**Kick-off: electronic racing mouse for cats**

Our customer is a pet-products brand that has its toys made under contract. It wants a rechargeable racing mouse: a small self-driven toy that a house cat chases while the owner is busy. The brand has no repair workshop, so the owner must be able to do all routine care without tools. Plan for 100,000 a year.

**Play**
- 1.5 m/s on a hard floor, with sudden turns, spins on the spot and reversals.
- It keeps running after the cat has turned it over.
- It tinkles as it runs and tows a teaser of up to 4 g. Two different teasers come in the pack and are swapped by hand.
- It sleeps when ignored and wakes at a touch. A light shows that it is awake.
- If it jams, it must protect itself. The owner can switch it off, but a passing paw should not.

**Size and power**
- At most 75 mm wide, 65 mm long and 30 mm high, without anything that hangs from it, so that it clears the gap under low furniture.
- At most 50 g, without teaser.
- One hour of play per charge, from any 5 V USB-C lead. A lead is in the pack.

**Abuse**
- A 1.5 m drop on to a hard floor.
- 30 N from a cat's paws on its back, and a 30 N pull on the body's tow point.
- Indoor use among hair, dust and saliva. Hair must be kept from the running gear, and the owner must be able to clear what gathers there.

**Maker**
The work goes to an injection moulder with hand-assembly benches. Its moulds open along one line and have no side slides. The assemblers use one size of screwdriver.

# The design

**What the floor and the cat demand**

Three cases size this toy. The first is traction: at 40 g it has only 0.39 N of weight to grip with. The second is the drop. With about 29 g above the wheels, 1.5 m gives 0.029 × 9.81 × 1.5 = 0.43 J. If the tyres and floor stop it in 1.5 mm with a steadily rising force, the peak is 2 × 0.43 / 0.0015 = 570 N, or 285 N a wheel. The third is the cat: 30 N on the back or on the tow point.

**Two wheels and a dragging tail**

Two wheels driven separately give spins, turns and reversals without a steering mechanism. A second pair would carry the tail, but a wheel weighs about 5.5 g, so it would take the mouse from 40 to 51 g, over the limit. The tail slides on a rounded skid instead, 11° down. A twin of the skid on the back takes over when the mouse is upside down.

**Both motors across a narrow body**

I choose a bought 6 mm coreless gearmotor, 26:1 and 16.4 mm long. Two end to end measure 32.8 mm before their shafts, and the body is 31.2 mm wide inside. So they overlap, one 5.2 mm above the axle line and one 5.2 mm below.

That stack is 2 × 5.2 + 6 = 16.4 mm high. With 0.3 mm of air and a 1.5 mm wall on each side, the body is 20 mm deep. Wheels of 26 mm then hold it nearly 3 mm off the floor at the axle, either way up.

**Keeping landings out of the gearbox**

A wheel straight on the gearmotor would save a gear pair, but its shaft is 2 mm nylon. Half of a 30 N paw at a lever of only 4.3 mm gives 64.5 / 0.785 = 82 MPa, about nylon's yield, and a landing is 19 times worse.

So each wheel has its own hardened steel stub axle, driven by a 1:1 pair of 13-tooth, module 0.4 gears. The axle runs in two greased plain bores of an acetal case. The case's slender neck will give under a landing, so I take the lever from the neck's root, at 15.2 mm, to the tyre's crown, at 24.3 mm: 285 × 9.1 / 2.65 = 980 MPa in the 3 mm shaft. The flatted seat under the gear may see more, and the steel yields near 1,000 MPa. A 2.5 mm shaft would see 1,690 MPa.

The case parts through all four shafts. Everything is laid into the rear half, and the front half closes on two pegs and one screw.

**Torque: more than the floor can take**

The gearmotor stalls at 6.7 mN m, about 6 at the wheel, and is rated at 1.5. A tyre slips at about 0.9 mN m, and the tail's weight resists about 2.6 mN m before it lifts; both are estimates. Two stalled motors in a reversal would lift the tail off the floor. The controller therefore ramps each wheel at 0.7 mN m, 1.4 for the pair.

At rated torque the teeth press with 1.5 / 2.6 / cos 20° = 0.61 N. A journal on the pinion's outer end takes over half, which leaves the gearbox under 0.3 N.

**Wheels that come off, and hair that stays out**

A soft TPU tyre is moulded over a polycarbonate hub. Two flats drive the hub, and two sprung fingers snap into a groove in the axle. The owner pulls the wheel off to clear hair. The case's neck reaches 1.9 mm inside the hub's rim, so hair has no straight path to the bearing.

**Cell, board and socket**

An AAA rechargeable cell is 44.5 mm long. Behind the drive there are 34 mm to the tail's inner wall, and even a 65 mm mouse would have only 44. A pouch cell of 7 × 15 mm, 26.5 mm long with its protection board, fits.

The cell lies on foam tape on a 0.8 mm board, in a bay of ribs. The board's height puts the middle of the USB-C socket on the shells' seam.

A spring vibration switch wakes the toy, an accelerometer under the board senses when it is upside down, and a lamp shines through each cheek into the translucent hub. The button sits in a dish under the belly, and only a long press switches off. Shunts sense motor current: a stalled wheel is held after 0.3 s, the mouse backs off, and after three tries it sleeps for 30 s.

Seven 0.6 mm wires run to plugs on the board, two from each motor and three from the cell. None crosses a moving joint. Each motor's leads leave at the end away from its wheel, so the right wheel's motor plugs in on the left.

**Moulds without slides**

The seam passes through the axle necks and the socket, so there each shell has open half holes. The lamp notches open at the rim. The shells are ABS, 1.5 mm thick. At this volume the shaped plastic pieces are moulded. The axles are cold headed, then grooved by rolling and hardened. Foam, felt and film are cut on steel-rule dies.

**Bell and teasers**

A bought bell and lobster clasp hang on a split ring through a loop at the tail. One teaser is a bunch of feathers glued into a cap with a cord loop. The other is an insect of two felt discs with film wings. Its wire pin has a closed 12 mm eye between the discs, which are glued to each other through it.

**Assembly and service**

The button and lenses drop into the lower shell, then the finished drive, the board and the cell. The plugs go in, the upper shell closes, and three screws enter from below. They match the screw in the drive case. The wheels snap on next, and the bell and clasp go on last. Opening the shells gives access to the plugs, but the cell is taped down, so this is no job for the owner.

**Check against the brief**

The changes to axle and wheel grip named below are not yet in the model that follows, and hold up its release.

- **Size:** met, within 75 × 65 × 30 mm. 64 mm wide, about 65 with the play of axles and hubs; 55 mm long; 26 mm high.
- **Mass:** met at an estimated 40 g, which leaves 10 g below the limit for thicker axles.
- **Speed:** not yet sure. At 3.3 V and 0.7 mN m the wheel turns at about 1,190 rpm, or 1.6 m/s. That is only 8 % above the 1.5 m/s asked, so the gearmotor's speed tolerance must be agreed with its maker.
- **Turning and reversing:** provided by the separate drives; the ramp values are to be tested. A stop from full speed takes about 0.04 × 1.5 / 0.11 = 0.55 s, and a reversal twice that. If cats find this too slow, the tyres need more grip and the ramps more torque.
- **Running upside down:** to be tested. The fin carries the tail, but dashes would then go tail first, toward the teaser. The accelerometer therefore tells the controller to reverse both motors.
- **Teaser:** met. Dragging 4 g takes about 0.02 N, and the ramped wheels push with 1.4 / 13 = 0.11 N. The clasp swaps teasers by hand.
- **One hour:** met by calculation with a new cell, at 0.22 × 3.7 / 0.65 = 1.25 h. At an average of 0.7 W a new cell would last 0.22 × 3.7 / 0.7 = 1.16 h, but one at 80 % capacity only 0.93 h. The controller therefore adds up the draw and lengthens the pauses to hold the average to 0.65 W. At 80 % capacity that gives 0.8 × 0.22 × 3.7 / 0.65 = 1.0 h, with nothing to spare, so aged cells must be run down before the 0.65 W is fixed.
- **USB-C charging:** provided by a standard socket, with a 5.1 kΩ pull-down on each CC pin; A-to-C and C-to-C leads are to be tested. A 0.3 m A-to-C lead is in the pack.
- **Bell, sleep, waking and light:** provided; the sleep timing and the vibration switch's sensitivity are to be tested.
- **Jams and switching off:** provided by the stall limit and the long press, both to be tested. Nothing senses obstacles before contact.
- **30 N on the tow loop:** to be tested. The loop is 2.5 mm high. A straight pull gives about 0.32 × 30 × 3.5 / 1.37 = 25 MPa in ABS that yields near 40, and an upward pull about 15 × 2.8 / 1.76 = 24 MPa. A loop 1.7 mm high would see 36 and 49 MPa.
- **30 N on the back:** to be tested. The axles bear it, at 15 × 9.1 / 2.65 = 52 MPa, but how far the 1.5 mm roof sinks toward the pouch cell, with 2 mm of foam between, must first be worked out.
- **Drop:** not met. The axle has no sure margin flat on both wheels, and a landing on one wheel would bend it. It must be 4 mm thick, for 570 × 9.1 / 6.28 = 830 MPa, and of one piece with a steel gear, as the acetal one is only (13 − 2.5) × 0.4 = 4.2 mm across its tooth roots and has no room for a thicker seat. Inner bearing, neck and hub must be worked out to match, at a cost in weight, and the whole then be tested.
- **Hair and cleaning:** the wheels come off by hand, but owners have yet to try the harder grip named below. The bearings have no seals, so hair and saliva need a long test.
- **One screwdriver, no slides:** met.

Two more weaknesses are still open. The wheel releases at an estimated 17 to 30 N, so a determined cat may pull it off. The fingers must grip harder, so that the loosest wheel holds a cat's 30 N; the tightest then takes 30 × 30 / 17 = 53 N, to be tried by owners. A paw that forces a wheel round also back-drives the plastic gearbox, and that needs testing, once its maker has stated the torque it bears that way.

design.py (build123d, millimetres) builds the pieces and their assembly, and ends with product, the parts list, where each made piece names the folder of its shop programs. Its other words: bodies: what moves as one, the first standing still; joins: how the copies of a body hold; joints: a tree, each at 0 in the pose drawn; holds_by: the pair that keeps a setting, or hand, or load; flexible: thin and springy; rattles: tumbles in a closed room; stops: copies that meet at the end of a range; couples: gears, screws, belts and cables; followers: pushed along until they touch; rolls: how it runs on the floor; cables: drawn only; order: each copy with the way it comes from, and how far; show: about six seconds of the product at work; slack: loose by nature, but captive; along: threaded on before the wire is fixed; beside: lies by the product; in_place: wound, tied or threaded where it sits; carries: the load of its use; yearly: how many are made in a year; spec: the ratings, loads, sizes and flows of such a product; drives: what moves each axis; tools: tool points with their payload. Part 1 of 2:

FILE: design.py
"""Racing mouse: a rechargeable two-wheeled cat toy, with two teasers and a charging lead.

The mouse is drawn in its own frame: x along the axle, y forward, z = 0 on the seam of the shells.
"""
import functools
import math

from build123d import *


# ---- Wheels: z runs outward along the axle from the crown of the tyre
WHEEL_R = 13
TRACK = 48.6
TYRE_INSIDE, TYRE_OUTSIDE = -5.5, 7.7
TYRE_CREASE = (9.2, 5.3)  # radius and z at which the tread meets the domed face
TYRE_DOME_R = 18
HUB_R, HUB_RIM, HUB_NOSE_R = 8.6, -6.3, 2.7
HUB_WALL, HUB_SHOULDER, HUB_ROUND = 2.2, 4.6, 3.5
HUB_FLOOR = HUB_SHOULDER - HUB_WALL
HUB_BOSS_R, HUB_BOSS_END, HUB_RIB, HUB_RIB_TURN, HUB_PLAY = 3.1, -3.8, 1.3, 66, 0.1
# Four slits free two fingers of the boss. Their barbs snap into the axle's groove; the wheel pulls off for cleaning at about 25 N.
SLIT_WIDE, SLIT_TURN, SLIT_DRAFT = 0.6, 42, 1.5
BARB_HIGH, BARB_WIDE, BARB_LAND, BARB_LEAD, BARB_BACK = 0.3, 1.2, 1, 30, 45  # the last two are angles to the axle

# ---- Skin
PITCH = 11  # tail down, resting on the skid
WALL, DRAFT, CORE_DRAFT, SHUT_OFF = 1.5, 2, 1, 3
BARREL_Y = 0.6
# y, half width, height of the back, depth of the belly, softness of the edge, rise of the edge over the middle
ROWS = [
    (BARREL_Y, 17.1, 10, 10, 0.5, 0.6),
    (-4, 16.8, 10, 9.7, 0.6, 0.5),
    (-8.5, 16.2, 10, 9.2, 1.0, 0.3),
    (-13, 15.6, 9.8, 8.6, 1.6, 0.1),
    (-17.5, 15.1, 9.5, 7.9, 2.2, 0),
    (-22, 14.7, 9.1, 7.1, 2.6, 0),
    (-26, 14.1, 8.5, 6.4, 2.9, 0),
]
TAIL_Y, TAIL_NARROW, TAIL_FALL = -39.5, 0.12, 0.27
FIN_R, FIN_LONG, FIN_BLEND = 4.1, 10.5, 1.5
FIN_Y, FIN_Z, FIN_RISE = -28.4, 6.1, 16
SKID_Y, SKID_RISE = -26, 18  # the fin's twin under the belly
SKID_Z = (FIN_R - WHEEL_R - SKID_Y * math.sin(math.radians(PITCH))) / math.cos(math.radians(PITCH))
LOOP_Y, LOOP_R, LOOP_WIDE, LOOP_HIGH, LOOP_ROUND = -38.3, 3.5, 2, 2.5, 0.6
LIP_INSET, LIP_HIGH, LIP_PLAY = 1, 0.7, 0.15
PORT_X, PORT_Y, PORT_TURN, PORT_WIDE, PORT_HIGH = 13.8, -25.3, -12, 9.3, 3.6  # mouth of the USB-C socket
LAMP_X, LAMP_Y, LAMP_TURN = 15.55, -7.2, -8  # middle of the cheek's wall, where the lens stands
LENS_WIDE, LENS_HIGH, LENS_T, LENS_RIDGE, LENS_PLAY = 2.2, 3.65, 1.3, 0.35, 0.04
LENS_Z = -LENS_HIGH - LIP_PLAY  # its foot; the shells shut on each other, not on the lens

# ---- Fixings: three tapping screws from below, and a fourth through the drive case
SCREW_D, SCREW_LONG, SCREW_HEAD_D, SCREW_HEAD_HIGH = 1.7, 6, 3.2, 1.4
SCREWS = [(-8, 7.1), (8, 7.1), (0, -34.4)]
PILOT_D, BOSS_D = 1.35, 3.6
WELL_D, WELL_BOSS_D, SEAT_Z, CASE_SEAT, CLEAR_D = 3.6, 5.5, -2.3, -2, 2.1
RIB, ROOT_R = 0.9, 0.4

# ---- Drive: one gearmotor above the axle for the right wheel, one below it for the left
MODULE, TEETH, BACKLASH, PRESSURE_ANGLE = 0.4, 13, 0.08, 20
CENTRES = MODULE * TEETH
MOTOR_D, MOTOR_CAN, MOTOR_BOX, MOTOR_FACE = 6, 9.3, 7.1, 8.4
MOTOR_KEY = (2.6, 1.6, 1)  # the lead block on the end cap keeps the motor from turning
MOTOR_REAR = MOTOR_FACE - MOTOR_BOX - MOTOR_CAN
SHAFT_D, SHAFT_LONG, FLAT_DEEP, FLAT_LONG = 2, 4.3, 0.5, 2.5
PINION_X, PINION_WIDE, PINION_GRIP = MOTOR_FACE + SHAFT_LONG - FLAT_LONG, 2.6, 0.06
GEAR_WIDE, GEAR_SEAT_D, GEAR_GRIP = 2.5, 2.5, 0.02  # the flats drive it; the grip only keeps it on until the case is shut
AXLE_D, AXLE_OUTER, AXLE_POINT = 3, 31.6, 0.6  # this end overhangs the cheek, and bears a landing on the wheel
AXLE_TAIL_D, AXLE_INNER, AXLE_CHAMFER = 2, 6, 0.3
AXLE_COLLAR_D, AXLE_COLLAR_X, AXLE_COLLAR_WIDE = 3.8, 12.6, 0.6
AXLE_FLATS, AXLE_FLAT_X = 2.1, TRACK / 2 + HUB_FLOOR  # across the flats, under gear and hub; the hub stops where its flats end
GROOVE_D, GROOVE_X, GROOVE_WIDE = 2.4, TRACK / 2 + HUB_BOSS_END + 0.2, 1.3
GEAR_X = AXLE_COLLAR_X - GEAR_WIDE
GEAR_LEAD_X = GEAR_X - AXLE_CHAMFER  # where the cone that leads the gear on to its seat begins
JOURNAL_D, JOURNAL_LONG, JOURNAL_HUB_D, JOURNAL_HUB = 2, 1.7, 3.6, 0.4  # the pinion's outer bearing; it takes over half of the tooth load off the gearbox
RUN_PLAY, END_PLAY = 0.12, 0.15
CASE_WALL, CASE_HIGH, SPINE_R = 1, 7.3, 3
POCKET_R, POCKET_FROM, POCKET_TO = 3.3, 9.6, 13.4
THRUST_R, THRUST_X = 3.3, 15.2
NECK_D, NECK_X, NECK_PLAY = 5, TRACK / 2 + HUB_BOSS_END - 0.6, 0.2
PEG_X, PEG_D, PEG_LONG, PEG_GRIP = 3, 1.5, 2.2, 0.04
CRADLE_R = MOTOR_D / 2 + CASE_WALL
CRADLE_PLAY, HOOD_PLAY = 0.2, 0.1
NOSE_RIBS = (-3, 3)

# ---- Board, cell and button
USB_WIDE, USB_HIGH, USB_LONG = 8.94, 3.26, 6.8  # USB-C receptacle GCT USB4125
BOARD_T = 0.8
BOARD_TOP = -USB_HIGH / 2
BOARD_Z = BOARD_TOP - BOARD_T
BOARD_FRONT, BOARD_REAR, BOARD_PLAY, BOARD_CORNER = -5.4, -30.7, 0.15, 0.5
BOARD_RIGHT = [(14.5, BOARD_FRONT), (13.6, -13), (13.15, -19)]
BOARD_LEFT = [(-13.7, -14.8), (-14.17, -10.8), (-14.6, BOARD_FRONT)]  # the tab that carries the left header
BOARD_TONGUE = [(4.85, -1.22), (-4.85, -1.22), (-5.8, -2.2)]  # under the socket: across it, and behind its mouth
BOARD_HEEL = 9.7  # half width of the rear edge
PEG_POST, RESTS = (-11.9, -12.6), [(-5, -28.8), (10.4, -25.4)]
HOLD_DOWNS = [PEG_POST, (8.3, -6.7)]
LEDGE_X, LEDGE_END = -5.5, -6.6  # a rib under the board's front edge
POST_D, POST_PEG_D, POST_HOLE_D, HOLD_DOWN_D = 2.4, 1.2, 1.5, 2.1
# Pouch cell 701525: the last 3 of its 25 are the flat seal, on which the protection board is folded
CELL_T, CELL_WIDE, CELL_LONG = 7, 15, 22
GUARD_T, GUARD_WIDE, GUARD_LONG = 3.6, 13.5, 4.5
CELL_X, CELL_Y = -2.1, -5.3  # middle of its front end
BAY_PLAY, BAY_TOP = 0.5, 4  # room at each side of the pouch, and the top of the walls round it
BAY_LEFT, BAY_RIGHT = (CELL_X + hand * (CELL_WIDE / 2 + BAY_PLAY + RIB / 2) for hand in (-1, 1))  # middles of the walls
BAY_FRONT = -CRADLE_R - CRADLE_PLAY - 0.5
BAY_FRONT_END, BAY_RIGHT_END, BAY_LEFT_ENDS = -8.2, -9.6, (-15, -25)
PAD_T, PAD_WIDE, PAD_LONG, PAD_CORNER = 0.5, 11, 20, 2
CUSHION_T, CUSHION_LONG, CUSHION_Y = 2, 10, -11.5  # its middle, behind the cell's front end
SHIELD_T, SHIELD_LONG, SHIELD_HIGH, SHIELD_CORNER = 0.8, 8, 5, 1
CELL_Z = BOARD_TOP + PAD_T
SWITCH_Y, SWITCH_SIDE, SWITCH_BODY, SWITCH_HIGH, SWITCH_STEM_D, SWITCH_TRAVEL = -11.4, 5.1, 1.1, 1.5, 2, 0.25
SHAKE_X, SHAKE_Y, SHAKE_D, SHAKE_LONG = -6.9, -10.4, 2.5, 6
TILT_X, TILT_Y, TILT_SIDE, TILT_HIGH = 5, -20, 2, 1
BUTTON_D, BUTTON_FLANGE_D, BUTTON_FLANGE, BUTTON_PLAY = 7, 8.6, 0.9, 0.3
BUTTON_SEAT_Z, BUTTON_FACE_Z, BUTTON_FREE = -6.7, -9, 0.3  # free travel before it meets the switch
DISH_Z, DISH_TILT, DISH_ANGLE = -8.3, -7, 30  # the belly is dished round the button, for a fingertip
BUTTON_TRAVEL = BUTTON_FREE + SWITCH_TRAVEL
# JST SH top-entry headers: x, y, turn, poles
LEFT_HEADER, RIGHT_HEADER, CELL_HEADER = (-12, -8.4, 90, 2), (11.7, -8.4, -90, 2), (11, -14.8, -90, 3)
HEADER_PITCH, HEADER_DEEP, HEADER_HIGH, MATED_HIGH = 1, 2.9, 4.25, 6.3
PLUG_THICK, PLUG_DEEP, PLUG_Z, PLUG_KEY, PLUG_GRIP = 2.8, 1.7, 1.2, 0.4, 0.04
WIRE_D = 0.6

# ---- Bell and clasp; a pose is x, y, z, heading, dip and roll on the floor
RING_D, RING_WIRE = 7, 0.7
RING_POSE = (-1.8, -41.05, 5.1, 30, 5, 77)
BELL_D, BELL_WALL, BELL_EYE_R, BELL_EYE_WIRE, PELLET_D = 9.2, 0.3, 1.25, 0.7, 3
BELL_MOUTH, BELL_SLOT, BELL_SLOT_END = 2.4, 0.5, 4  # across the tips of its petals; width and reach of the slots between them
BELL_NECK = [(3.2, 3.3), (4.2, 2.1), (4.9, 1.6)]  # x and radius of the shoulder that flares into the eye
BELL_POSE = (-6.3, -48, BELL_D / 2, 66, 11, -52)
CLASP_EYE_R, CLASP_EYE_WIRE, CLASP_THICK = 1.2, 0.9, 2
CLASP_NECK, CLASP_PIVOT, CLASP_THROAT, CLASP_HOOK, CLASP_R, CLASP_BAR = 2.7, 4.5, 6.8, 9.8, 3.6, 1.3
CLASP_CHEEK_R, CLASP_SLOT = 1.7, (2.7, 7.2)  # the cheeks round the pivot; the slot between them, from and to
CLASP_NOSE = [(9.2, 2), (7.6, 3.4)]  # its face is undercut: the gate shuts against it, and swings inward clear of it
GATE_THICK, GATE_FINGER, GATE_PIN_D, GATE_OPEN = 0.7, 1.5, 0.7, 50
GATE_OUTLINE = [(-1, 0.3), (-0.6, -1), (0.6, -3), (0.9, -4.6), (2.3, -4.6), (2.3, -2.8), (1.1, -0.6), (1.3, 1.1), (4.3, 2.25), (3.35, 3.08), (-0.6, 1.7)]
CLASP_POSE = (0.7, -40.2, 3.35, -40, 10, 0)

# ---- Feather teaser: x runs from the mouth of the cap toward the loop
CAP_D, CAP_LONG, CAP_WALL, CAP_HOLE_D = 8.4, 15, 1, 3.8
FEATHER_POSE = (58.4, -31, CAP_D / 2, 75, 0, 0)
CORD_D, KNOT_D, KNOT_X = 1.8, 5.6, 11.75
CORD_PATH = [(KNOT_X, 0.95), (15, 1), (18, 2), (22, 4), (25.5, 4.2), (26.6, 1.8), (23.5, -0.6), (19, -1), (15, -0.95), (KNOT_X, -0.95)]
BINDING_LONG, GLUE_GAP = 7, 0.05
VANE_T, QUILL_T, LAYER = 0.2, 0.2, 0.4
# line of the quill, half width of the vane at even steps along it, barbs a side, depth of the splits between them
BROAD_PLUME = ([(0, 1), (-19, 6), (-35, 6), (-49, -2), (-60, -14), (-70, -27)], (1.5, 8, 11, 10, 8, 4, 1), 22, 0.25)
MIDDLE_PLUME = ([(0, 0), (-26, -5), (-40, -10), (-53, -23), (-62, -38), (-68, -48)], (1.5, 6, 8, 8, 6, 5, 2), 22, 0.25)
CURLED_PLUME = ([(0, 1), (-20, 4), (-37, 7), (-50, 6), (-60, -1), (-69, -15), (-75, -34)], (1.5, 4, 5, 4, 3, 3, 0.6), 26, 0.4)
LONG_PLUME = ([(0, 0), (-23, -4), (-41, -8), (-57, -20), (-73, -36), (-86, -46), (-99, -55)], (1.5, 6, 7, 6, 6, 4, 0.6), 32, 0.25)
SHORT_PLUME = ([(0, -1), (-23, -11), (-37, -17), (-48, -27), (-55, -41), (-59, -56), (-60, -72)], (1.5, 6, 7, 7, 6, 5, 1.5), 28, 0.25)
DOWN_PLUME = ([(0, 1), (-12, 4), (-24, 8), (-36, 10), (-48, 9)], (1.5, 5, 12, 15, 15, 11, 4), 19, 0.55)
# x, y, half width, height
GREY_TUFT = [(0, 0.8, 2, 1.6), (-5, 2, 5.2, 4.8), (-11, 2.5, 7.5, 6.5), (-17, 2.5, 9.5, 7.5), (-23, 2, 10, 7), (-29, 1, 9.5, 5.5), (-35, 0, 7.5, 3.5), (-41, -2, 4, 1.5)]
BLUE_TUFT = [(0, -2.4, 0.9, 0.8), (-5, -7.8, 2.9, 2.8), (-11, -12, 3.9, 3.8), (-17, -15, 4.2, 4.1), (-23, -17.4, 4.5, 4.2), (-29, -18.5, 4.8, 3.8), (-35, -19.5, 4.5, 2.8), (-41, -21, 3, 1.4)]
WHITE_TUFT = [(0, -1, 3, 1.6), (-7, -2.5, 10, 2.1), (-14, -2.5, 14, 2.2), (-21, -2, 18, 2.2), (-28, -3, 20, 2.2), (-35, -5, 19, 2), (-42, -8, 15, 1.5)]
LOCK_R, LOCK_PITCH = 2.2, 2.4

# ---- Insect teaser: x runs from the middle of the disc toward the eye
INSECT_POSE = (6, -87.3, 0, 78, 0, 0)
DISC_D, FELT_T = 24, 2
WING_LONG, WING_WIDE, FILM_T = 35, 18, 0.2
WING_X, WING_Y, WING_SWEEP = -4.4, 15.7, 128
EYE_X, EYE_R, EYE_WIRE = 14.4, 2.3, 1
ANCHOR_R, ANCHOR_PLAY = 5.5, 0.3  # the pin's second eye, in the middle of the discs
TASSEL_ROOT, TASSEL_NECK, TASSEL_WIDE, STRAND_WIDE, STRAND_LAYER = -7, -13, 3.4, 0.9, 0.4
STRAND_ENDS = [  # a list for each layer of film
    [(-50, -5), (-50, -11), (-46, -17), (-36, -23)],
    [(-50, -2), (-49, -9), (-48, -15), (-40, -23)],
    [(-48, -4), (-50, -8), (-49, -13), (-44, -21)],
    [(-49, -6.5), (-47, -12), (-45, -16)],
]

# ---- Charging lead: each plug points along -x, with the front of its grip at x = 0
A_SHELL, A_GRIP, A_RELIEF = (12, 12, 4.5), (14, 14.5, 7), (6, 4)  # USB-A
C_SHELL, C_GRIP, C_RELIEF = (6.65, 8.25, 2.4), (14, 10.5, 5.4), (5, 4)  # USB-C
SHELL_T, LEAD_D = 0.3, 2.8
A_POSE, C_POSE = (104.2, -63.4, 7.1, 99, 0, 52), (115.6, -68.2, 7, 117, -19, 75)
LEAD_PATH = [(104, -46, 14.4), (95, -33, 12), (90, -22, 9), (92, -13, 7), (98, -11, 5), (103, -17, 3), (105, -30, 1.6), (110, -45, 1.5),
             (116, -58, 1.5), (124, -68, 1.5), (131, -68, 1.5), (132, -61, 1.5), (127, -50, 1.5), (118, -37, 1.5), (115, -24, 1.5),
             (109, -13, 1.5), (102, -8, 1.5), (96, -10, 1.5), (93, -18, 2), (97, -31, 4.5)]

UPWARD = (Align.CENTER, Align.CENTER, Align.MIN)
DOWNWARD = (Align.CENTER, Align.CENTER, Align.MAX)
MOUSE = Pos(0, 0, WHEEL_R) * Rot(PITCH, 0, 0)
CASE_SCREW = Location(Plane.XZ.offset(-CASE_SEAT))  # under its head, which faces the tail
PORT = Pos(PORT_X, PORT_Y) * Rot(0, 0, PORT_TURN) * Location(Plane.YZ)  # z points out of the socket
LENSES = [Pos(hand * LAMP_X, LAMP_Y, LENS_Z) * Rot(0, 0, 90 + hand * (90 + LAMP_TURN)) for hand in (-1, 1)]  # x points at the lamp
WING = Pos(WING_X, WING_Y) * Rot(0, 0, WING_SWEEP)


def slope(degrees):
    return math.tan(math.radians(degrees))


def posed(x, y, z, heading, dip, roll):
    return Pos(x, y, z) * Rot(0, 0, heading) * Rot(0, dip, 0) * Rot(roll, 0, 0)


# ======================================================================== shells
def section(y, wide, high, edge, rise, side):
    """Half of the body's outline at y: the back (side 1) or the belly (side -1)."""
    shoulder, corner = high - edge, wide - slope(DRAFT) * high - 1.25 * edge
    flank = [(wide - slope(DRAFT) * z, z) for z in (0, 0.6 * shoulder, shoulder)]
    right = [*flank, (corner, high + rise), (0.6 * corner, high)]
    poles = [(x, side * z) for x, z in right] + [(-x, side * z) for x, z in reversed(right)]
    with BuildSketch(Plane.XZ.offset(-y)) as outline:
        with BuildLine():
            BSpline(poles, [0, 0, 0, *range(8), 7, 7, 7], 3)
            Line(poles[-1], poles[0])
        make_face()
    return outline.sketch


@functools.cache
def skin(side, inset=0):
    """One half of the body, solid, and smaller all round by inset: a barrel in front, lofted to the round tail."""
    rows = [(y, wide - inset, (back if side > 0 else belly) - inset, max(edge - 0.4 * inset, 0.25), rise)
            for y, wide, back, belly, edge, rise in ROWS]
    y, wide, high, edge, _ = rows[-1]
    for turn in range(14, 85, 14):
        c, s = math.cos(math.radians(turn)), math.sin(math.radians(turn))
        fall = c * (1 - TAIL_FALL * s)
        rows.append((y + (TAIL_Y + inset - y) * s, wide * c * (1 - TAIL_NARROW * s * c), high * fall, edge * fall, 0))
    sections = [section(*row, side) for row in rows]
    with BuildPart() as half:
        loft(sections)
        revolve(sections[0], Axis((0, BARREL_Y, 0), (-side, 0, 0)), 90)
    return half.part


def plan(side, inset):
    """The outline of skin() on the seam."""
    return skin(side, inset).faces().filter_by(Plane.XY)[0]


def fin(side, inset=0):
    """The teardrop on the back (side 1), or the skid under the belly (side -1)."""
    y, z, rise = (FIN_Y, FIN_Z, FIN_RISE) if side > 0 else (SKID_Y, SKID_Z, -SKID_RISE)
    r, cone = FIN_R - inset, math.asin(FIN_R / FIN_LONG)
    tangent = (r * math.sin(cone), -side * r * math.cos(cone))
    upright = Plane((0, y, z), x_dir=(0, 1, slope(rise)), z_dir=(1, 0, 0))
    with BuildPart() as drop:
        with BuildSketch(upright):
            with BuildLine():
                Polyline(tangent, (r / math.sin(cone), 0), (-r, 0))
                ThreePointArc((-r, 0), (0, -side * r), tangent)
            make_face()
        revolve(axis=Axis(upright.origin, upright.x_dir))
    return drop.part


def finned(side):
    with BuildPart() as half:
        add(skin(side))
        add(fin(side))
        fillet([e for e in half.edges() if e.bounding_box().max.Y < -10 and side * e.center().Z > 3], FIN_BLEND)
    return half.part


def pin(x, y, z, d, long, draft=CORE_DRAFT):
    """A drafted pin, d across at its tip at z; its root lies long above it (below, if negative)."""
    with BuildPart() as cone:
        with Locations(Location((x, y, z), (0 if long > 0 else 180, 0, 0))):
            Cone(d / 2, d / 2 + abs(long) * slope(draft), abs(long), align=UPWARD)
    return cone.part


def rib(x, y0, y1, z, long):
    """A drafted rib from y0 to y1, with its edge at z and its root long above it (below, if negative)."""
    with BuildPart() as plate:
        with BuildSketch(Plane.XY.offset(z)):
            with Locations((x, (y0 + y1) / 2)):
                Rectangle(RIB, abs(y1 - y0))
        extrude(amount=long, taper=-CORE_DRAFT * 0.6)
    return plate.part


def cross_rib(y, x0, x1, z, long):
    """The same rib, from x0 to x1."""
    return Rot(0, 0, -90) * rib(-y, x0, x1, z, long)


def gear_hood(side):
    """A frame on the shell's wall that shuts the window over a pinion: the right one above, the left one below."""
    long, wide = POCKET_TO - POCKET_FROM, 2 * math.sqrt(POCKET_R ** 2 - (CASE_HIGH - CENTRES - 0.2) ** 2)
    with BuildPart() as hood:
        for more, draft, mode in ((2 * RIB, -CORE_DRAFT, Mode.ADD), (0, CORE_DRAFT, Mode.SUBTRACT)):
            with BuildSketch(Plane.XY.offset(side * (CASE_HIGH - 0.3))):
                with Locations((side * (POCKET_FROM + long / 2), 0)):
                    Rectangle(long + more, wide + more)
            extrude(amount=side * 4, taper=draft, mode=mode)
        add([case_bounds(half, HOOD_PLAY) for half in (-1, 1)], mode=Mode.SUBTRACT)
    return hood.part


def cell_bay():
    """The walls that place the cell and guard its pouch. The front one also keeps the drive upright, the left one takes the plug's push."""
    (front, rear), deep = BAY_LEFT_ENDS, BAY_TOP + ROWS[0][3]
    with BuildPart() as bay:
        with BuildSketch(Plane.XY.offset(BAY_TOP)) as walls:
            with Locations(((BAY_FRONT_END + BAY_RIGHT + RIB / 2) / 2, BAY_FRONT)):
                Rectangle(BAY_RIGHT + RIB / 2 - BAY_FRONT_END, RIB)
            with Locations((BAY_RIGHT, (BAY_FRONT + BAY_RIGHT_END) / 2)):
                Rectangle(RIB, BAY_FRONT - BAY_RIGHT_END)
            with Locations((BAY_LEFT, (front + rear) / 2)):
                Rectangle(RIB, front - rear)
            fillet(walls.vertices(), ROOT_R)
        extrude(amount=-deep, taper=-CORE_DRAFT * 0.6)
        fillet(bay.edges().group_by(Axis.Z)[-1], 0.3)  # it leads the cell in
        for y in (front - RIB, rear + RIB):
            add(cross_rib(y, BAY_LEFT, -ROWS[0][1], 0, -9))
        add(rib(LEDGE_X, BAY_FRONT, LEDGE_END, BOARD_Z, -9))
        add(cross_rib(HOLD_DOWNS[1][1], BAY_RIGHT, HOLD_DOWNS[1][0] + HOLD_DOWN_D / 2, BOARD_Z, -9))
    return bay.part


def openings(side):
    """The half holes in a shell's rim, for the axle necks and the socket; each is open toward the other shell."""
    neck, reach = NECK_D + NECK_PLAY, ROWS[0][1] + 1
    with BuildPart() as holes:
        for plane, wide, high, far in ((Plane.YZ, neck, neck, reach), (Plane(PORT), PORT_WIDE, PORT_HIGH, 3)):
            with BuildSketch(plane):
                Circle(high / 2) if wide == high else SlotOverall(wide, high)
                with Locations((0, -side * high / 2)):
                    Rectangle(wide, high)
            extrude(amount=far, both=True)
    return holes.part


def lens_form(play=0, thick=LENS_T, high=LENS_HIGH):
    """A wedge that stands on z = 0, with a ridge down each edge."""
    with BuildPart() as form:
        for z in (0, high):
            x, y = thick / 2, LENS_WIDE / 2 + z * slope(SHUT_OFF) + play
            edge = [(x, y), (1.4 * LENS_RIDGE, y), (0, y + LENS_RIDGE), (-1.4 * LENS_RIDGE, y), (-x, y)]
            with BuildSketch(Plane.XY.offset(z)):
                Polygon(*edge, *((-u, -v) for u, v in edge), align=None)
        loft()
    return form.part


def make_lamp_lens():
    """It slides down into the cheek's notch, under the upper shell's rim; through it a lamp lights the translucent hub."""
    return lens_form()


def lamp_windows():
    """A notch in each cheek, grooved for the ridges of its lens."""
    with BuildPart() as windows:
        with Locations(LENSES):
            add(lens_form(LENS_PLAY, 3 * WALL, LENS_HIGH + 2))
    return windows.part


def tongue_pocket():
    """A recess in the wall below the port, into which the board's tongue drops."""
    with BuildPart() as pocket:
        with BuildSketch(Plane.XY.offset(BOARD_Z)):
            Polygon((0, PORT_Y), *reversed(tongue_outline()), BOARD_RIGHT[-1], align=None)
            offset(amount=BOARD_PLAY, kind=Kind.INTERSECTION)
        extrude(amount=LIP_HIGH + 0.1 - BOARD_Z, dir=(0, 0, 1), taper=-CORE_DRAFT)
    return pocket.part


def belly_holes():
    """The screw wells, and the button's hole with its dish."""
    with BuildPart() as holes:
        for x, y in SCREWS:
            add(pin(x, y, SEAT_Z, WELL_D, -10, 0.6))
            add(pin(x, y, 0, CLEAR_D, SEAT_Z))
        add(pin(0, SWITCH_Y, BUTTON_SEAT_Z, BUTTON_D + BUTTON_PLAY, -4))
        add(Pos(0, SWITCH_Y, DISH_Z) * Rot(DISH_TILT, 0, 90) * pin(0, 0, 0.3, BUTTON_D + BUTTON_PLAY - 0.6 / slope(DISH_ANGLE), -2, 90 - DISH_ANGLE))
    return holes.part


def post_roots(shell, places):
    """The edges at which free-standing posts meet the wall."""
    rings = [e for e in shell.edges().filter_by(GeomType.BSPLINE) if e.is_closed]
    return [e for e in rings if any(math.dist(tuple(e.bounding_box().center())[:2], at) < 0.5 for at in places)]


def make_upper_shell():
    with BuildPart() as inside:
        for x, y in SCREWS:
            add(pin(x, y, 0, BOSS_D, 11))
            add(rib(x, y, y + math.copysign(6, y), LIP_HIGH + 2 * LIP_PLAY, 10))
        for x, y in HOLD_DOWNS:
            add(pin(x, y, BOARD_TOP, HOLD_DOWN_D, 12, 0.6))
        add(gear_hood(1))
        for x in NOSE_RIBS:
            add(rib(x, CRADLE_R + CRADLE_PLAY, 12, LIP_HIGH + 2 * LIP_PLAY, 10))
        add(skin(1, WALL / 2) + pin(0, -15, 0, 60, BOARD_Z), mode=Mode.INTERSECT)
    with BuildPart() as shell:
        add(finned(1))
        with BuildSketch(Plane.XZ.offset(-LOOP_Y)) as bar:  # tow loop
            with Locations((LOOP_R, 0)):
                Trapezoid(LOOP_WIDE, LOOP_HIGH, 90 - DRAFT, align=(Align.CENTER, Align.MIN))
            fillet(bar.vertices().group_by(Axis.Y)[-1], LOOP_ROUND)
        revolve(axis=Axis((0, LOOP_Y, 0), (0, 0, -1)), revolution_arc=180)
        add(skin(1, WALL), mode=Mode.SUBTRACT)
        add(fin(1, WALL), mode=Mode.SUBTRACT)
        extrude(plan(1, LIP_INSET - LIP_PLAY), LIP_HIGH + LIP_PLAY, dir=(0, 0, 1), mode=Mode.SUBTRACT)  # rebate for the lip
        add(openings(1), mode=Mode.SUBTRACT)
        add(inside.part)
        for x, y in SCREWS:
            add(pin(x, y, 8, PILOT_D - 0.1, -8, 0.5) & skin(1, WALL - 0.2), mode=Mode.SUBTRACT)  # cored to the wall
            with Locations((x, y)):
                Cone(PILOT_D / 2 + 0.3, PILOT_D / 2 - 0.1, 0.4, align=UPWARD, mode=Mode.SUBTRACT)
    return shell.part


def make_lower_shell():
    with BuildPart() as inside:
        for x, y in SCREWS:
            add(pin(x, y, 0, WELL_BOSS_D, -11, 0.6))
        with BuildSketch(Plane.XY.offset(BOARD_TOP + 0.2)):  # a flat on the tail boss makes room for the cell's sealed end
            with Locations((0, SCREWS[-1][1] + BOSS_D / 2)):
                Rectangle(2 * WELL_BOSS_D, WELL_BOSS_D, align=(Align.CENTER, Align.MIN))
        extrude(amount=2, taper=-CORE_DRAFT, mode=Mode.SUBTRACT)
        for x, y in (PEG_POST, *RESTS):
            add(pin(x, y, BOARD_Z, POST_D, -9))
        add([cell_bay(), gear_hood(-1)])
        for x in NOSE_RIBS:
            add(rib(x, CRADLE_R + CRADLE_PLAY, 12, 0, -11))
        add(pin(0, SWITCH_Y, BUTTON_SEAT_Z, BUTTON_FLANGE_D + 0.8, -4))
        add(skin(-1, WALL - 0.3) + pin(0, -15, 0, 60, 2 * BAY_TOP), mode=Mode.INTERSECT)
    with BuildPart() as shell:
        add(finned(-1))
        add(skin(-1, WALL), mode=Mode.SUBTRACT)
        add(fin(-1, WALL), mode=Mode.SUBTRACT)
        extrude(plan(-1, LIP_INSET) - plan(-1, WALL), LIP_HIGH, dir=(0, 0, 1))
        add(openings(-1), mode=Mode.SUBTRACT)
        add([lamp_windows(), tongue_pocket()], mode=Mode.SUBTRACT)
        add(inside.part)
        fillet(post_roots(shell.part, RESTS + SCREWS), ROOT_R)
        add(pin(*PEG_POST, BOARD_TOP - 0.1, POST_PEG_D - 0.1, -BOARD_T, 4))
        add(belly_holes(), mode=Mode.SUBTRACT)
    return shell.part


def make_button():
    top, face = BOARD_Z - SWITCH_HIGH - BUTTON_FREE - BUTTON_SEAT_Z, BUTTON_FACE_Z - BUTTON_SEAT_Z
    r, flange, stem = BUTTON_D / 2, BUTTON_FLANGE_D / 2, SWITCH_STEM_D / 2
    with BuildPart() as button:
        with BuildSketch(Plane.XZ) as profile:
            Polygon((0, face), (r - 0.4, face), (r - 0.03, face + 0.4), (r, 0), (flange, 0), (flange - 0.03, BUTTON_FLANGE),
                    (r - 1, BUTTON_FLANGE), (r - 1.1, face + 1.1), (stem + 0.1, face + 1.1), (stem - 0.1, top), (0, top), align=None)
            fillet(profile.vertices().filter_by_position(Axis.Y, face + 1, face + 1.2), ROOT_R)
        revolve()
    return button.part


# ======================================================================== wheels
def flatted(d):
    """The section of a shaft with its flat toward +x; a smaller d gives the bore that grips it."""
    with BuildSketch() as outline:
        Circle(d / 2)
        with Locations((d / 2 - FLAT_DEEP, 0)):
            Rectangle(d, d, align=(Align.MIN, Align.CENTER), mode=Mode.SUBTRACT)
    return outline.sketch


def two_flats(d, play=0):
    """The section of the axle where its flats, toward +y and -y, drive; with play, the bore that takes it."""
    with BuildSketch() as outline:
        Circle((d + play) / 2)
        Rectangle(2 * d, AXLE_FLATS + play, mode=Mode.INTERSECT)
    return outline.sketch


def hub_drum(inset=0):
    """The hub's drum, solid: a drafted skirt and a round shoulder."""
    r, top = HUB_R - inset, HUB_SHOULDER - inset
    with BuildPart() as drum:
        with Locations((0, 0, HUB_RIM)):
            Cone(r, r - (top - HUB_RIM) * slope(CORE_DRAFT), top - HUB_RIM, align=UPWARD)
        fillet(drum.edges().group_by(Axis.Z)[-1], HUB_ROUND - inset)
    return drum.part


def hub_nose():
    return pin(0, 0, TYRE_OUTSIDE, 2 * HUB_NOSE_R, HUB_SHOULDER - TYRE_OUTSIDE)


def make_wheel_hub():
    bore, barb, land = (AXLE_D + HUB_PLAY) / 2, AXLE_D / 2 - BARB_HIGH, HUB_BOSS_END + BARB_LAND
    with BuildPart() as hub:
        add(hub_drum())
        add(hub_drum(HUB_WALL), mode=Mode.SUBTRACT)
        add(hub_nose())
        add(pin(0, 0, HUB_BOSS_END, 2 * HUB_BOSS_R, HUB_FLOOR - HUB_BOSS_END))
        with BuildPart(mode=Mode.PRIVATE) as ribs:  # they back the two stiff sides of the boss
            with BuildSketch(Plane.XY.offset(HUB_BOSS_END + 2)):
                for turn in (-HUB_RIB_TURN, HUB_RIB_TURN):
                    with PolarLocations((HUB_R + HUB_BOSS_R) / 2 - 0.5, 2, turn):
                        Rectangle(HUB_R - HUB_BOSS_R, HUB_RIB)
            extrude(amount=HUB_SHOULDER - HUB_BOSS_END, taper=-0.6)
            add(hub_drum(HUB_WALL / 2), mode=Mode.INTERSECT)
        add(ribs.part)
        with Locations((0, 0, HUB_FLOOR)):
            Cylinder(bore, HUB_FLOOR - HUB_BOSS_END, align=DOWNWARD, mode=Mode.SUBTRACT)
        extrude(Pos(0, 0, HUB_FLOOR) * two_flats(AXLE_D, HUB_PLAY), TYRE_OUTSIDE, mode=Mode.SUBTRACT)
        for turn in (-SLIT_TURN, SLIT_TURN):
            with BuildSketch(Plane.XY.offset(HUB_FLOOR)):
                Rectangle(2 * HUB_BOSS_R + 0.4, SLIT_WIDE, rotation=turn)
            extrude(amount=HUB_BOSS_END - HUB_FLOOR, taper=-SLIT_DRAFT, mode=Mode.SUBTRACT)
        with BuildPart(mode=Mode.PRIVATE) as barbs:
            with BuildSketch(Plane.XZ):
                Polygon((barb, HUB_BOSS_END), (barb + 1, HUB_BOSS_END), (barb + 1, land + 1 / slope(BARB_BACK)), (barb, land), align=None)
            revolve()
            Box(2 * HUB_R, BARB_WIDE, 2 * HUB_R, mode=Mode.INTERSECT)
        add(barbs.part)
        add(pin(0, 0, land - 0.25, 2 * barb, -BARB_LAND, BARB_LEAD), mode=Mode.SUBTRACT)  # lead-in
    return hub.part


def tyre_form():
    """The outside of the tyre, solid."""
    with BuildPart() as form:
        with BuildSketch(Plane.XZ):
            with BuildLine():
                Polyline((HUB_NOSE_R + 0.1, TYRE_OUTSIDE - 0.1), (0, TYRE_OUTSIDE - 0.1), (0, TYRE_INSIDE), (HUB_R + 0.3, TYRE_INSIDE))
                TangentArc((WHEEL_R, 0), (HUB_R + 0.3, TYRE_INSIDE), tangent=(0, -1))
                TangentArc((WHEEL_R, 0), TYRE_CREASE, tangent=(0, 1))
                RadiusArc(TYRE_CREASE, (HUB_NOSE_R + 0.1, TYRE_OUTSIDE - 0.1), -TYRE_DOME_R)
            make_face()
        revolve()
    return form.part


def make_tyre():
    with BuildPart() as tyre:
        add(tyre_form())
        add([hub_drum(), hub_nose()], mode=Mode.SUBTRACT)
    return tyre.part


# ======================================================================== drive
def spur_outline():
    """Involute teeth, the first on +x."""
    pitch_r, pressure = MODULE * TEETH / 2, math.radians(PRESSURE_ANGLE)
    base_r, root_r, tip_r = pitch_r * math.cos(pressure), pitch_r - 1.25 * MODULE, pitch_r + MODULE
    foot_r = root_r + 0.3 * MODULE
    at_base = (math.pi * MODULE - BACKLASH) / (4 * pitch_r) + math.tan(pressure) - pressure

    def flank(r, tooth, hand):
        roll = math.acos(min(base_r / r, 1))
        angle = 2 * math.pi * tooth / TEETH + hand * (at_base - math.tan(roll) + roll)
        return r * math.cos(angle), r * math.sin(angle)

    with BuildSketch() as outline:
        with BuildLine():
            for tooth in range(TEETH):
                for hand in (-1, 1):
                    Line(flank(foot_r, tooth, hand), flank(base_r, tooth, hand))
                    Spline([flank(r, tooth, hand) for r in (base_r, pitch_r, (pitch_r + tip_r) / 2, tip_r)])
                RadiusArc(flank(tip_r, tooth, -1), flank(tip_r, tooth, 1), -tip_r)
                ThreePointArc(flank(foot_r, tooth, 1), flank(root_r, tooth + 0.5, 0), flank(foot_r, tooth + 1, -1))
        make_face()
    return outline.sketch


def make_motor_pinion():
    with BuildPart() as pinion:
        extrude(spur_outline() - flatted(SHAFT_D - PINION_GRIP), PINION_WIDE)
        chamfer(pinion.faces().sort_by(Axis.Z)[0].inner_wires()[0].edges(), 0.2)
        with Locations((0, 0, PINION_WIDE)):
            Cylinder(JOURNAL_HUB_D / 2, JOURNAL_HUB, align=UPWARD)
            Cylinder(JOURNAL_D / 2, JOURNAL_LONG, align=UPWARD)
        chamfer(pinion.edges().group_by(Axis.Z)[-1], 0.15)
    return pinion.part


def make_axle_gear():
    with BuildPart() as gear:
        extrude(spur_outline() - Rot(0, 0, 90) * two_flats(GEAR_SEAT_D, -GEAR_GRIP), GEAR_WIDE)
        chamfer([edge for face in gear.faces().filter_by(Plane.XY) for edge in face.inner_wires()[0].edges()], 0.2)
    return gear.part


def axle_profile():
    """Radius and distance from the middle of the mouse: inner journal, gear seat, collar, outer journal and point."""
    tail, seat, collar, r = AXLE_TAIL_D / 2, GEAR_SEAT_D / 2, AXLE_COLLAR_D / 2, AXLE_D / 2
    collar_end = AXLE_COLLAR_X + AXLE_COLLAR_WIDE
    return [(0, AXLE_INNER), (tail - AXLE_CHAMFER, AXLE_INNER), (tail, AXLE_INNER + AXLE_CHAMFER), (tail, GEAR_LEAD_X), (seat, GEAR_X),
            (seat, AXLE_COLLAR_X), (collar, AXLE_COLLAR_X), (collar, collar_end), (r, collar_end),
            (r, AXLE_OUTER - AXLE_POINT), (r - AXLE_POINT, AXLE_OUTER), (0, AXLE_OUTER)]


def make_stub_axle():
    """Two flats drive the gear and two the hub; the groove for the hub's barbs lies on the plain round."""
    with BuildPart() as axle:
        with BuildSketch(Plane.XZ):
            Polygon(*axle_profile(), align=None)
            with Locations((GROOVE_D / 2, GROOVE_X)):
                Rectangle(AXLE_D, GROOVE_WIDE, align=(Align.MIN, Align.MIN), mode=Mode.SUBTRACT)
        revolve()
        for start, end in ((GEAR_LEAD_X, AXLE_COLLAR_X), (AXLE_FLAT_X, AXLE_OUTER)):
            with Locations((0, 0, start)):
                with GridLocations(0, AXLE_FLATS + AXLE_D, 1, 2):
                    Box(AXLE_D, AXLE_D, end - start, align=UPWARD, mode=Mode.SUBTRACT)
    return axle.part


def make_gearmotor():
    """6 mm coreless motor with a 26:1 planetary gearbox; its face lies on z = 0."""
    with BuildPart() as motor:
        Cylinder(MOTOR_D / 2, MOTOR_BOX + MOTOR_CAN, align=DOWNWARD)
        chamfer(motor.edges().filter_by(GeomType.CIRCLE), 0.2)
        with Locations((0, 0, -MOTOR_BOX)):
            Torus(MOTOR_D / 2, 0.15, mode=Mode.SUBTRACT)
        with Locations((0, 0, -MOTOR_BOX - MOTOR_CAN)):
            Box(*MOTOR_KEY, align=DOWNWARD)
        Hole(SHAFT_D / 2 + 0.02, 4)
    return motor.part


def make_gearmotor_shaft():
    with BuildPart() as shaft:
        with Locations((0, 0, SHAFT_LONG - FLAT_LONG)):
            Cylinder(SHAFT_D / 2, SHAFT_LONG - FLAT_LONG + 3.95, align=DOWNWARD)
        extrude(Pos(0, 0, SHAFT_LONG - FLAT_LONG) * flatted(SHAFT_D), FLAT_LONG)
    return shaft.part


def drum(x0, x1, r, z=0):
    """A cylinder along x at height z, with ends coned for draft."""
    lean = r * slope(DRAFT)
    with BuildPart() as body:
        with BuildSketch(Plane.XZ):
            Polygon((x0, z), (x1, z), (x1 - lean, z + r), (x0 + lean, z + r), align=None)
        revolve(axis=Axis((0, 0, z), (1, 0, 0)))
    return body.part


def both_drives(shapes):
    """The left drive is the right one turned half round about y."""
    return [*shapes, *(Rot(0, 180, 0) * shape for shape in shapes)]


def case_bounds(side, play=0):
    """The drafted block to which half of the drive case is cut, so that it fits between the shells."""
    with BuildPart() as block:
        with BuildSketch(Plane.XZ):
            Rectangle(2 * NECK_X + 2, 2 * (CASE_HIGH + play))
        extrude(amount=-side * 2 * CRADLE_R, taper=SHUT_OFF)
    return block.part


@functools.cache
def case_form(side):
    """The outside of half of the drive case, solid. The case parts on y = 0, through all four shafts."""
    case_r, case_from, case_to = POCKET_R + CASE_WALL - 0.1, POCKET_FROM - CASE_WALL, POCKET_TO + CASE_WALL
    with BuildPart() as form:
        add(both_drives([
            drum(MOTOR_REAR - MOTOR_KEY[2] - 0.1, POCKET_FROM, CRADLE_R, CENTRES),
            drum(case_from, case_to, case_r, CENTRES),
            drum(case_from, case_to, case_r),
            drum(POCKET_TO, THRUST_X, THRUST_R),
            drum(POCKET_TO, NECK_X, NECK_D / 2),  # outer bearing; it reaches into the hub and keeps hair off the axle
        ]))
        add(drum(-POCKET_FROM, POCKET_FROM, SPINE_R))
        add(case_bounds(side), mode=Mode.INTERSECT)
    return form.part


def case_half(side):
    key_wide, key_high, key_long = MOTOR_KEY
    with BuildPart() as half:
        add(case_form(side))
        add(both_drives([
            drum(MOTOR_REAR - END_PLAY, MOTOR_FACE + END_PLAY, (MOTOR_D + RUN_PLAY) / 2, CENTRES),
            drum(0, POCKET_TO - 1, SHAFT_D / 2 + 0.3, CENTRES),
            drum(POCKET_FROM, POCKET_TO, POCKET_R, CENTRES),
            drum(POCKET_FROM, THRUST_X, (JOURNAL_D + RUN_PLAY) / 2, CENTRES),
            drum(POCKET_FROM, POCKET_TO, POCKET_R),
            drum(AXLE_INNER - END_PLAY, POCKET_TO, (AXLE_TAIL_D + RUN_PLAY) / 2),
            drum(AXLE_COLLAR_X, NECK_X + 1, (AXLE_D + RUN_PLAY) / 2),
        ]), mode=Mode.SUBTRACT)
        with Locations((MOTOR_REAR, 0, CENTRES), (-MOTOR_REAR, 0, -CENTRES)):
            Box(3 * key_long, key_wide + END_PLAY, key_high + END_PLAY, mode=Mode.SUBTRACT)
    return half.part


def make_drive_carrier():
    with BuildPart() as carrier:
        add(case_half(-1))
        with Locations(Plane.XZ):
            with Locations((-PEG_X, 0), (PEG_X, 0)):
                Cylinder(PEG_D / 2, PEG_LONG, align=DOWNWARD)
        chamfer(carrier.edges().group_by(Axis.Y)[-1], 0.3)
        add([CASE_SCREW * pin(0, 0, 0, WELL_D, SPINE_R), CASE_SCREW * pin(0, 0, CASE_SEAT, CLEAR_D, SPINE_R)], mode=Mode.SUBTRACT)
    return carrier.part


def lid_boss():
    return CASE_SCREW * pin(0, 0, -SCREW_LONG - 0.5, BOSS_D, SCREW_LONG + 0.5 + CASE_SEAT)


def make_drive_lid():
    with BuildPart() as lid:
        add([case_half(1), lid_boss()])
        add(CASE_SCREW * pin(0, 0, -SCREW_LONG - 1, PILOT_D - 0.05, SCREW_LONG, 0.5), mode=Mode.SUBTRACT)
        with Locations(Plane.XZ):
            with Locations((-PEG_X, 0), (PEG_X, 0)):
                Hole((PEG_D - PEG_GRIP) / 2)
    return lid.part


# ======================================================================== electrics
def tongue_outline():
    return [tuple((PORT * Pos(across, 0, out)).position)[:2] for across, out in BOARD_TONGUE]


def board_outline():
    """Clockwise from the front right corner. The left edge lies against one wall of the cell's bay, and a slot takes the other."""
    half = RIB / 2 + BOARD_PLAY + 0.07  # the walls grow with their draft
    left, slot_end = BAY_LEFT + half, BAY_RIGHT_END - 2 * BOARD_PLAY
    slot = [(BAY_RIGHT - half, BOARD_FRONT), (BAY_RIGHT - half, slot_end), (BAY_RIGHT + half, slot_end), (BAY_RIGHT + half, BOARD_FRONT)]
    return [*BOARD_RIGHT, *tongue_outline(), (BOARD_HEEL, BOARD_REAR), (left, BOARD_REAR), (left, BOARD_LEFT[0][1]), *BOARD_LEFT, *slot]


def make_board():
    with BuildPart() as board:
        with BuildSketch() as outline:
            Polygon(*reversed(board_outline()), align=None)
            fillet([v for v in outline.vertices() if v.X < BOARD_HEEL - 1], BOARD_CORNER)
            with Locations(PEG_POST):
                Circle(POST_HOLE_D / 2, mode=Mode.SUBTRACT)
        extrude(amount=BOARD_T)
    return board.part


def make_usb_socket():
    """USB-C receptacle; its mouth lies on z = 0."""
    with BuildPart() as socket:
        with BuildSketch():
            SlotOverall(USB_WIDE, USB_HIGH)
        extrude(amount=-USB_LONG)
        with BuildSketch():
            SlotOverall(8.34, 2.56)
        extrude(amount=-6.2, mode=Mode.SUBTRACT)
        with Locations((0, 0, -6.2)):
            Box(6.69, 0.7, 4.45, align=UPWARD)  # tongue
    return socket.part


def make_switch():
    with BuildPart() as switch:
        Box(SWITCH_SIDE, SWITCH_SIDE, SWITCH_BODY, align=DOWNWARD)
        chamfer(switch.edges().filter_by(Axis.Z), 0.8)
        with Locations((0, 0, -0.35)):
            Cylinder(SWITCH_STEM_D / 2 + 0.03, SWITCH_BODY, align=DOWNWARD, mode=Mode.SUBTRACT)
    return switch.part


def make_switch_plunger():
    with BuildPart() as plunger:
        with Locations((0, 0, -SWITCH_HIGH)):
            Cylinder(SWITCH_STEM_D / 2, SWITCH_HIGH - SWITCH_TRAVEL - 0.35, align=UPWARD)
    return plunger.part


def make_shake_switch():
    """A spring in a brass tube, lying under the board: it wakes the toy at a touch."""
    with BuildPart() as switch:
        with Locations((0, 0, -SHAKE_D / 2)):
            Cylinder(SHAKE_D / 2 - 0.1, SHAKE_LONG - 1, rotation=(90, 0, 0))
            with GridLocations(0, SHAKE_LONG - 1, 1, 2):
                Box(SHAKE_D, 1, SHAKE_D)
    return switch.part


def make_tilt_sensor():
    """An accelerometer under the board: it senses when the toy is upside down."""
    with BuildPart() as sensor:
        Box(TILT_SIDE, TILT_SIDE, TILT_HIGH, align=DOWNWARD)
    return sensor.part


def plug_outline(poles, play=0):
    """A JST SH plug from above, with the key that lets it in one way only."""
    with BuildSketch(Plane.XY.offset(PLUG_Z)) as outline:
        Rectangle((poles + 1) * HEADER_PITCH + play, PLUG_DEEP + play)
        with Locations((0, -PLUG_DEEP / 2)):
            Rectangle(HEADER_PITCH + play, PLUG_KEY + play)
    return outline.sketch


def header(poles):
    with BuildPart() as body:
        Box((poles + 2) * HEADER_PITCH, HEADER_DEEP, HEADER_HIGH, align=UPWARD)
        extrude(plug_outline(poles, -PLUG_GRIP), HEADER_HIGH, mode=Mode.SUBTRACT)
    return body.part


def plug(poles):
    with BuildPart() as body:
        extrude(plug_outline(poles), MATED_HIGH - PLUG_Z)
        with Locations((0, 0, MATED_HIGH)):
            Box((poles + 2) * HEADER_PITCH, PLUG_THICK, 0.8, align=DOWNWARD)  # finger grip
    return body.part


def make_motor_header():
    return header(2)


def make_motor_plug():
    return plug(2)


def make_cell_header():
    return header(3)


def make_cell_plug():
    return plug(3)


def make_cell():
    """Pouch cell 701525; it lies on z = 0 and runs back from y = 0."""
    with BuildPart() as cell:
        Box(CELL_WIDE, CELL_LONG, CELL_T, align=(Align.CENTER, Align.MAX, Align.MIN))
        fillet(cell.edges().filter_by(Axis.Y), 0.3 * CELL_T)
        fillet(cell.faces().filter_by(Plane.XZ).edges(), 0.6)
    return cell.part


def make_cell_guard():
    """The cell's protection board and thermistor, under tape on the seal, which lies flush with the underside."""
    with BuildPart() as guard:
        with Locations((0, -CELL_LONG)):
            Box(GUARD_WIDE, GUARD_LONG, GUARD_T, align=(Align.CENTER, Align.MAX, Align.MIN))
        fillet(guard.faces().sort_by(Axis.Y)[0].edges(), 0.6)
    return guard.part


def make_cell_pad():
    with BuildPart() as pad:
        with BuildSketch():
            RectangleRounded(PAD_WIDE, PAD_LONG, PAD_CORNER)
        extrude(amount=PAD_T)
    return pad.part


def make_cell_cushion():
    """Soft foam on the cell's back, just touching the roof: it keeps the tape from peeling, and gives when the pouch swells."""
    with BuildPart() as cushion:
        with BuildSketch():
            RectangleRounded(PAD_WIDE, CUSHION_LONG, PAD_CORNER)
        extrude(amount=CUSHION_T)
    return cushion.part


def make_cell_shield():
    """Foam tape on the cell's flanks, where the bay has no wall: toward the socket, and toward the left header."""
    with BuildPart() as shield:
        with BuildSketch():
            RectangleRounded(SHIELD_LONG, SHIELD_HIGH, SHIELD_CORNER)
        extrude(amount=SHIELD_T)
    return shield.part


def make_screw():
    with BuildPart() as screw:
        Cylinder(SCREW_HEAD_D / 2, SCREW_HEAD_HIGH, align=UPWARD)
        fillet(screw.edges().group_by(Axis.Z)[-1], 0.6)
        Cylinder(SCREW_D / 2, SCREW_LONG, align=DOWNWARD)
        chamfer(screw.edges().group_by(Axis.Z)[0], 0.5)
        with Locations((0, 0, SCREW_HEAD_HIGH)):
            Box(1.8, 0.4, 1.6, mode=Mode.SUBTRACT)
            Box(0.4, 1.8, 1.6, mode=Mode.SUBTRACT)
    return screw.part


# ======================================================================== bell and clasp
def make_split_ring():
    with BuildPart() as ring:
        Torus((RING_D - RING_WIRE) / 2, RING_WIRE / 2)
    return ring.part

def make_bell():
    r, tip = BELL_D / 2, BELL_MOUTH / math.sqrt(8)
    with BuildPart() as bell:
        Sphere(r, rotation=(0, 90, 0))
        with BuildSketch():
            with BuildLine():
                ThreePointArc(*BELL_NECK)
                Polyline(BELL_NECK[-1], (BELL_NECK[-1][0], 0), (0, 0), BELL_NECK[0])
            make_face()
        revolve(axis=Axis.X)
        with Locations((r + BELL_EYE_R - 0.1, 0)):
            Torus(BELL_EYE_R, BELL_EYE_WIRE / 2)
        Sphere(r - BELL_WALL, rotation=(0, 90, 0), mode=Mode.SUBTRACT)
        with BuildSketch(Plane.YZ):  # four slots, which widen toward the mouth
            with PolarLocations(0, 4, 45):
                Polygon((0, 0), (tip, -tip), (BELL_SLOT_END, -BELL_SLOT / 2), (BELL_SLOT_END, BELL_SLOT / 2), (tip, tip), align=None)
        extrude(amount=-BELL_D, mode=Mode.SUBTRACT)
    return bell.part


def make_pellet():
    with BuildPart() as pellet:
        Sphere(PELLET_D / 2)
    return pellet.part


def pear(x0, r0, x1, r1):
    """Two circles on the x axis and the tangents between them."""
    s = (r1 - r0) / (x1 - x0)
    c = math.sqrt(1 - s * s)
    a, b = (x0 - r0 * s, r0 * c), (x1 - r1 * s, r1 * c)
    with BuildSketch() as outline:
        with BuildLine():
            ThreePointArc(a, (x0 - r0, 0), (a[0], -a[1]))
            Line((a[0], -a[1]), (b[0], -b[1]))
            ThreePointArc((b[0], -b[1]), (x1 + r1, 0), b)
            Line(b, a)
        make_face()
    return outline.sketch


def make_clasp():
    with BuildPart() as clasp:
        extrude(pear(CLASP_NECK, 1.3, CLASP_HOOK, CLASP_R) - pear(CLASP_THROAT, 0.7, CLASP_HOOK, CLASP_R - CLASP_BAR), CLASP_THICK / 2, both=True)
        fillet(clasp.faces().filter_by(Plane.XY).edges(), 0.5)
        Torus(CLASP_EYE_R, CLASP_EYE_WIRE / 2)
        with BuildSketch():  # mouth
            Polygon((CLASP_PIVOT, 0), (CLASP_HOOK, 0), *CLASP_NOSE, (CLASP_PIVOT, CLASP_R), align=None)
            with Locations((CLASP_PIVOT, 0)):
                Circle(CLASP_CHEEK_R, mode=Mode.SUBTRACT)
        extrude(amount=CLASP_THICK, both=True, mode=Mode.SUBTRACT)
        with Locations((CLASP_SLOT[0], 0)):
            Box(CLASP_SLOT[1] - CLASP_SLOT[0], 3 * CLASP_R, GATE_THICK + 0.1, align=(Align.MIN, Align.CENTER, Align.CENTER), mode=Mode.SUBTRACT)
        with Locations((CLASP_PIVOT, 0)):
            Cylinder(GATE_PIN_D / 2, CLASP_THICK - 0.2)
    return clasp.part


def make_clasp_gate():
    """It turns about its origin: a stout finger that shuts the mouth, and a thin flat lever for the thumbnail."""
    with BuildPart() as gate:
        with BuildSketch() as plate:
            Polygon(*GATE_OUTLINE, align=None)
            fillet(plate.vertices().group_by(Axis.Y)[0], 0.6)
            Circle(GATE_PIN_D / 2 + 0.03, mode=Mode.SUBTRACT)
        extrude(amount=GATE_THICK / 2, both=True)
        with BuildSketch():
            add(plate.sketch)
            with Locations((0.3, 0)):
                Rectangle(CLASP_HOOK, CLASP_R, align=(Align.MIN, Align.MIN), mode=Mode.INTERSECT)
            Circle(CLASP_CHEEK_R + 0.1, mode=Mode.SUBTRACT)
        extrude(amount=GATE_FINGER / 2, both=True)
    return gate.part


# ======================================================================== feather teaser
def cap_form(inset=0):
    r, long = CAP_D / 2 - inset, CAP_LONG - inset
    with BuildPart() as form:
        Cone(r, r - long * slope(0.6), long, align=UPWARD)
        fillet(form.edges().group_by(Axis.Z)[-1], CAP_D / 2 - 1.2 - inset)
    return form.part


def make_feather_cap():
    with BuildPart() as cap:
        add(cap_form())
        add(cap_form(CAP_WALL), mode=Mode.SUBTRACT)
        Hole(CAP_HOLE_D / 2)
    return cap.part


def make_cord_loop():
    with BuildPart() as loop:
        with BuildLine() as line:
            Spline(CORD_PATH)
        with BuildSketch(Plane(line.line @ 0, z_dir=line.line % 0)):
            Circle(CORD_D / 2)
        sweep()
        with Locations((KNOT_X, 0)):
            Sphere(KNOT_D / 2)
    return loop.part


def make_quill_binding():
    r = CAP_D / 2 - CAP_WALL - GLUE_GAP
    with BuildPart() as binding:
        Cone(r, r - BINDING_LONG * slope(0.6), BINDING_LONG, align=UPWARD)
    return binding.part


def plume(line, widths, barbs, split_depth):
    """A flat feather: barbs that sweep toward the tip, and a raised quill."""
    quill = Edge.make_spline([Vector(p) for p in line], tangents=[(-1, 0), Vector(line[-1]) - Vector(line[-2])])

    def beside(t, share, least=0.0):
        k, rest = divmod(min(t, 0.999) * (len(widths) - 1), 1)
        wide = widths[int(k)] * (1 - rest) + widths[int(k) + 1] * rest
        along = quill % t
        return quill @ t + Vector(-along.Y, along.X) * (share * wide + least) + along * (0.5 * abs(share) * wide * min(4 * t, 1))

    def edge(hand):
        points = [beside(0, hand)]
        for k in range(1, barbs):
            ragged = 1 - split_depth * 0.3 * (k * 7 % 5) / 4
            points += [beside(k / barbs, hand * (1 - split_depth), hand * 0.5), beside((k + 0.8) / barbs, hand * ragged, hand * 0.5)]
        return points

    steps = [(k + 0.3) / barbs for k in range(barbs - 1)]
    with BuildPart() as feather:
        with BuildSketch():
            Polygon(*edge(-1), quill @ 1 + (quill % 1) * 2, *reversed(edge(1)), align=None)
        extrude(amount=VANE_T)
        with BuildSketch(Plane.XY.offset(VANE_T)):
            Polygon(*(beside(t, 0, -0.5 + 0.3 * t) for t in steps), *(beside(t, 0, 0.5 - 0.3 * t) for t in reversed(steps)), align=None)
        extrude(amount=QUILL_T)
    return feather.part


def tuft(rows, side=1):
    """A tuft of down, flat on z = 0: a soft core, and rings of locks that are combed toward the tail."""
    with BuildPart() as down:
        for x, y, wide, high in rows:
            with BuildSketch(Plane.YZ.offset(x)):
                with Locations((y, 0)):
                    Ellipse(wide, high)
        loft()
        locks = []
        for k, (near, far) in enumerate(zip(rows[1:], rows[2:])):
            count = round((near[2] + near[3]) / LOCK_PITCH) + 1
            for n in range(count + 1):
                turn = math.pi * (n + 0.25 + 0.3 * (k % 2)) / (count + 0.8)
                root, tip = (Vector(x, y + out * wide * math.cos(turn), side * out * high * math.sin(turn))
                             for (x, y, wide, high), out in ((near, 0.7), (far, 1.05 + 0.06 * ((3 * n + k) % 4))))
                r = min(LOCK_R, 0.27 * near[3])
                locks.append(Solid.make_cone(r, 0.15, (tip - root).length * 1.25, Plane(root, z_dir=tip - root)))
        add(locks)
        split(bisect_by=Plane.XY, keep=Keep.TOP if side > 0 else Keep.BOTTOM)
    return down.part


def make_broad_plume():
    return plume(*BROAD_PLUME)


def make_middle_plume():
    return plume(*MIDDLE_PLUME)


def make_curled_plume():
    return plume(*CURLED_PLUME)


def make_long_plume():
    return plume(*LONG_PLUME)


def make_short_plume():
    return plume(*SHORT_PLUME)


def make_down_plume():
    return plume(*DOWN_PLUME)


def make_grey_tuft():
    return tuft(GREY_TUFT)


def make_blue_tuft():
    return tuft(BLUE_TUFT) - tuft(GREY_TUFT)


def make_white_tuft():
    return tuft(WHITE_TUFT, -1)


# ======================================================================== insect teaser
def make_felt_disc():
    with BuildPart() as disc:
        Cylinder(DISC_D / 2, FELT_T, align=UPWARD)
    return disc.part
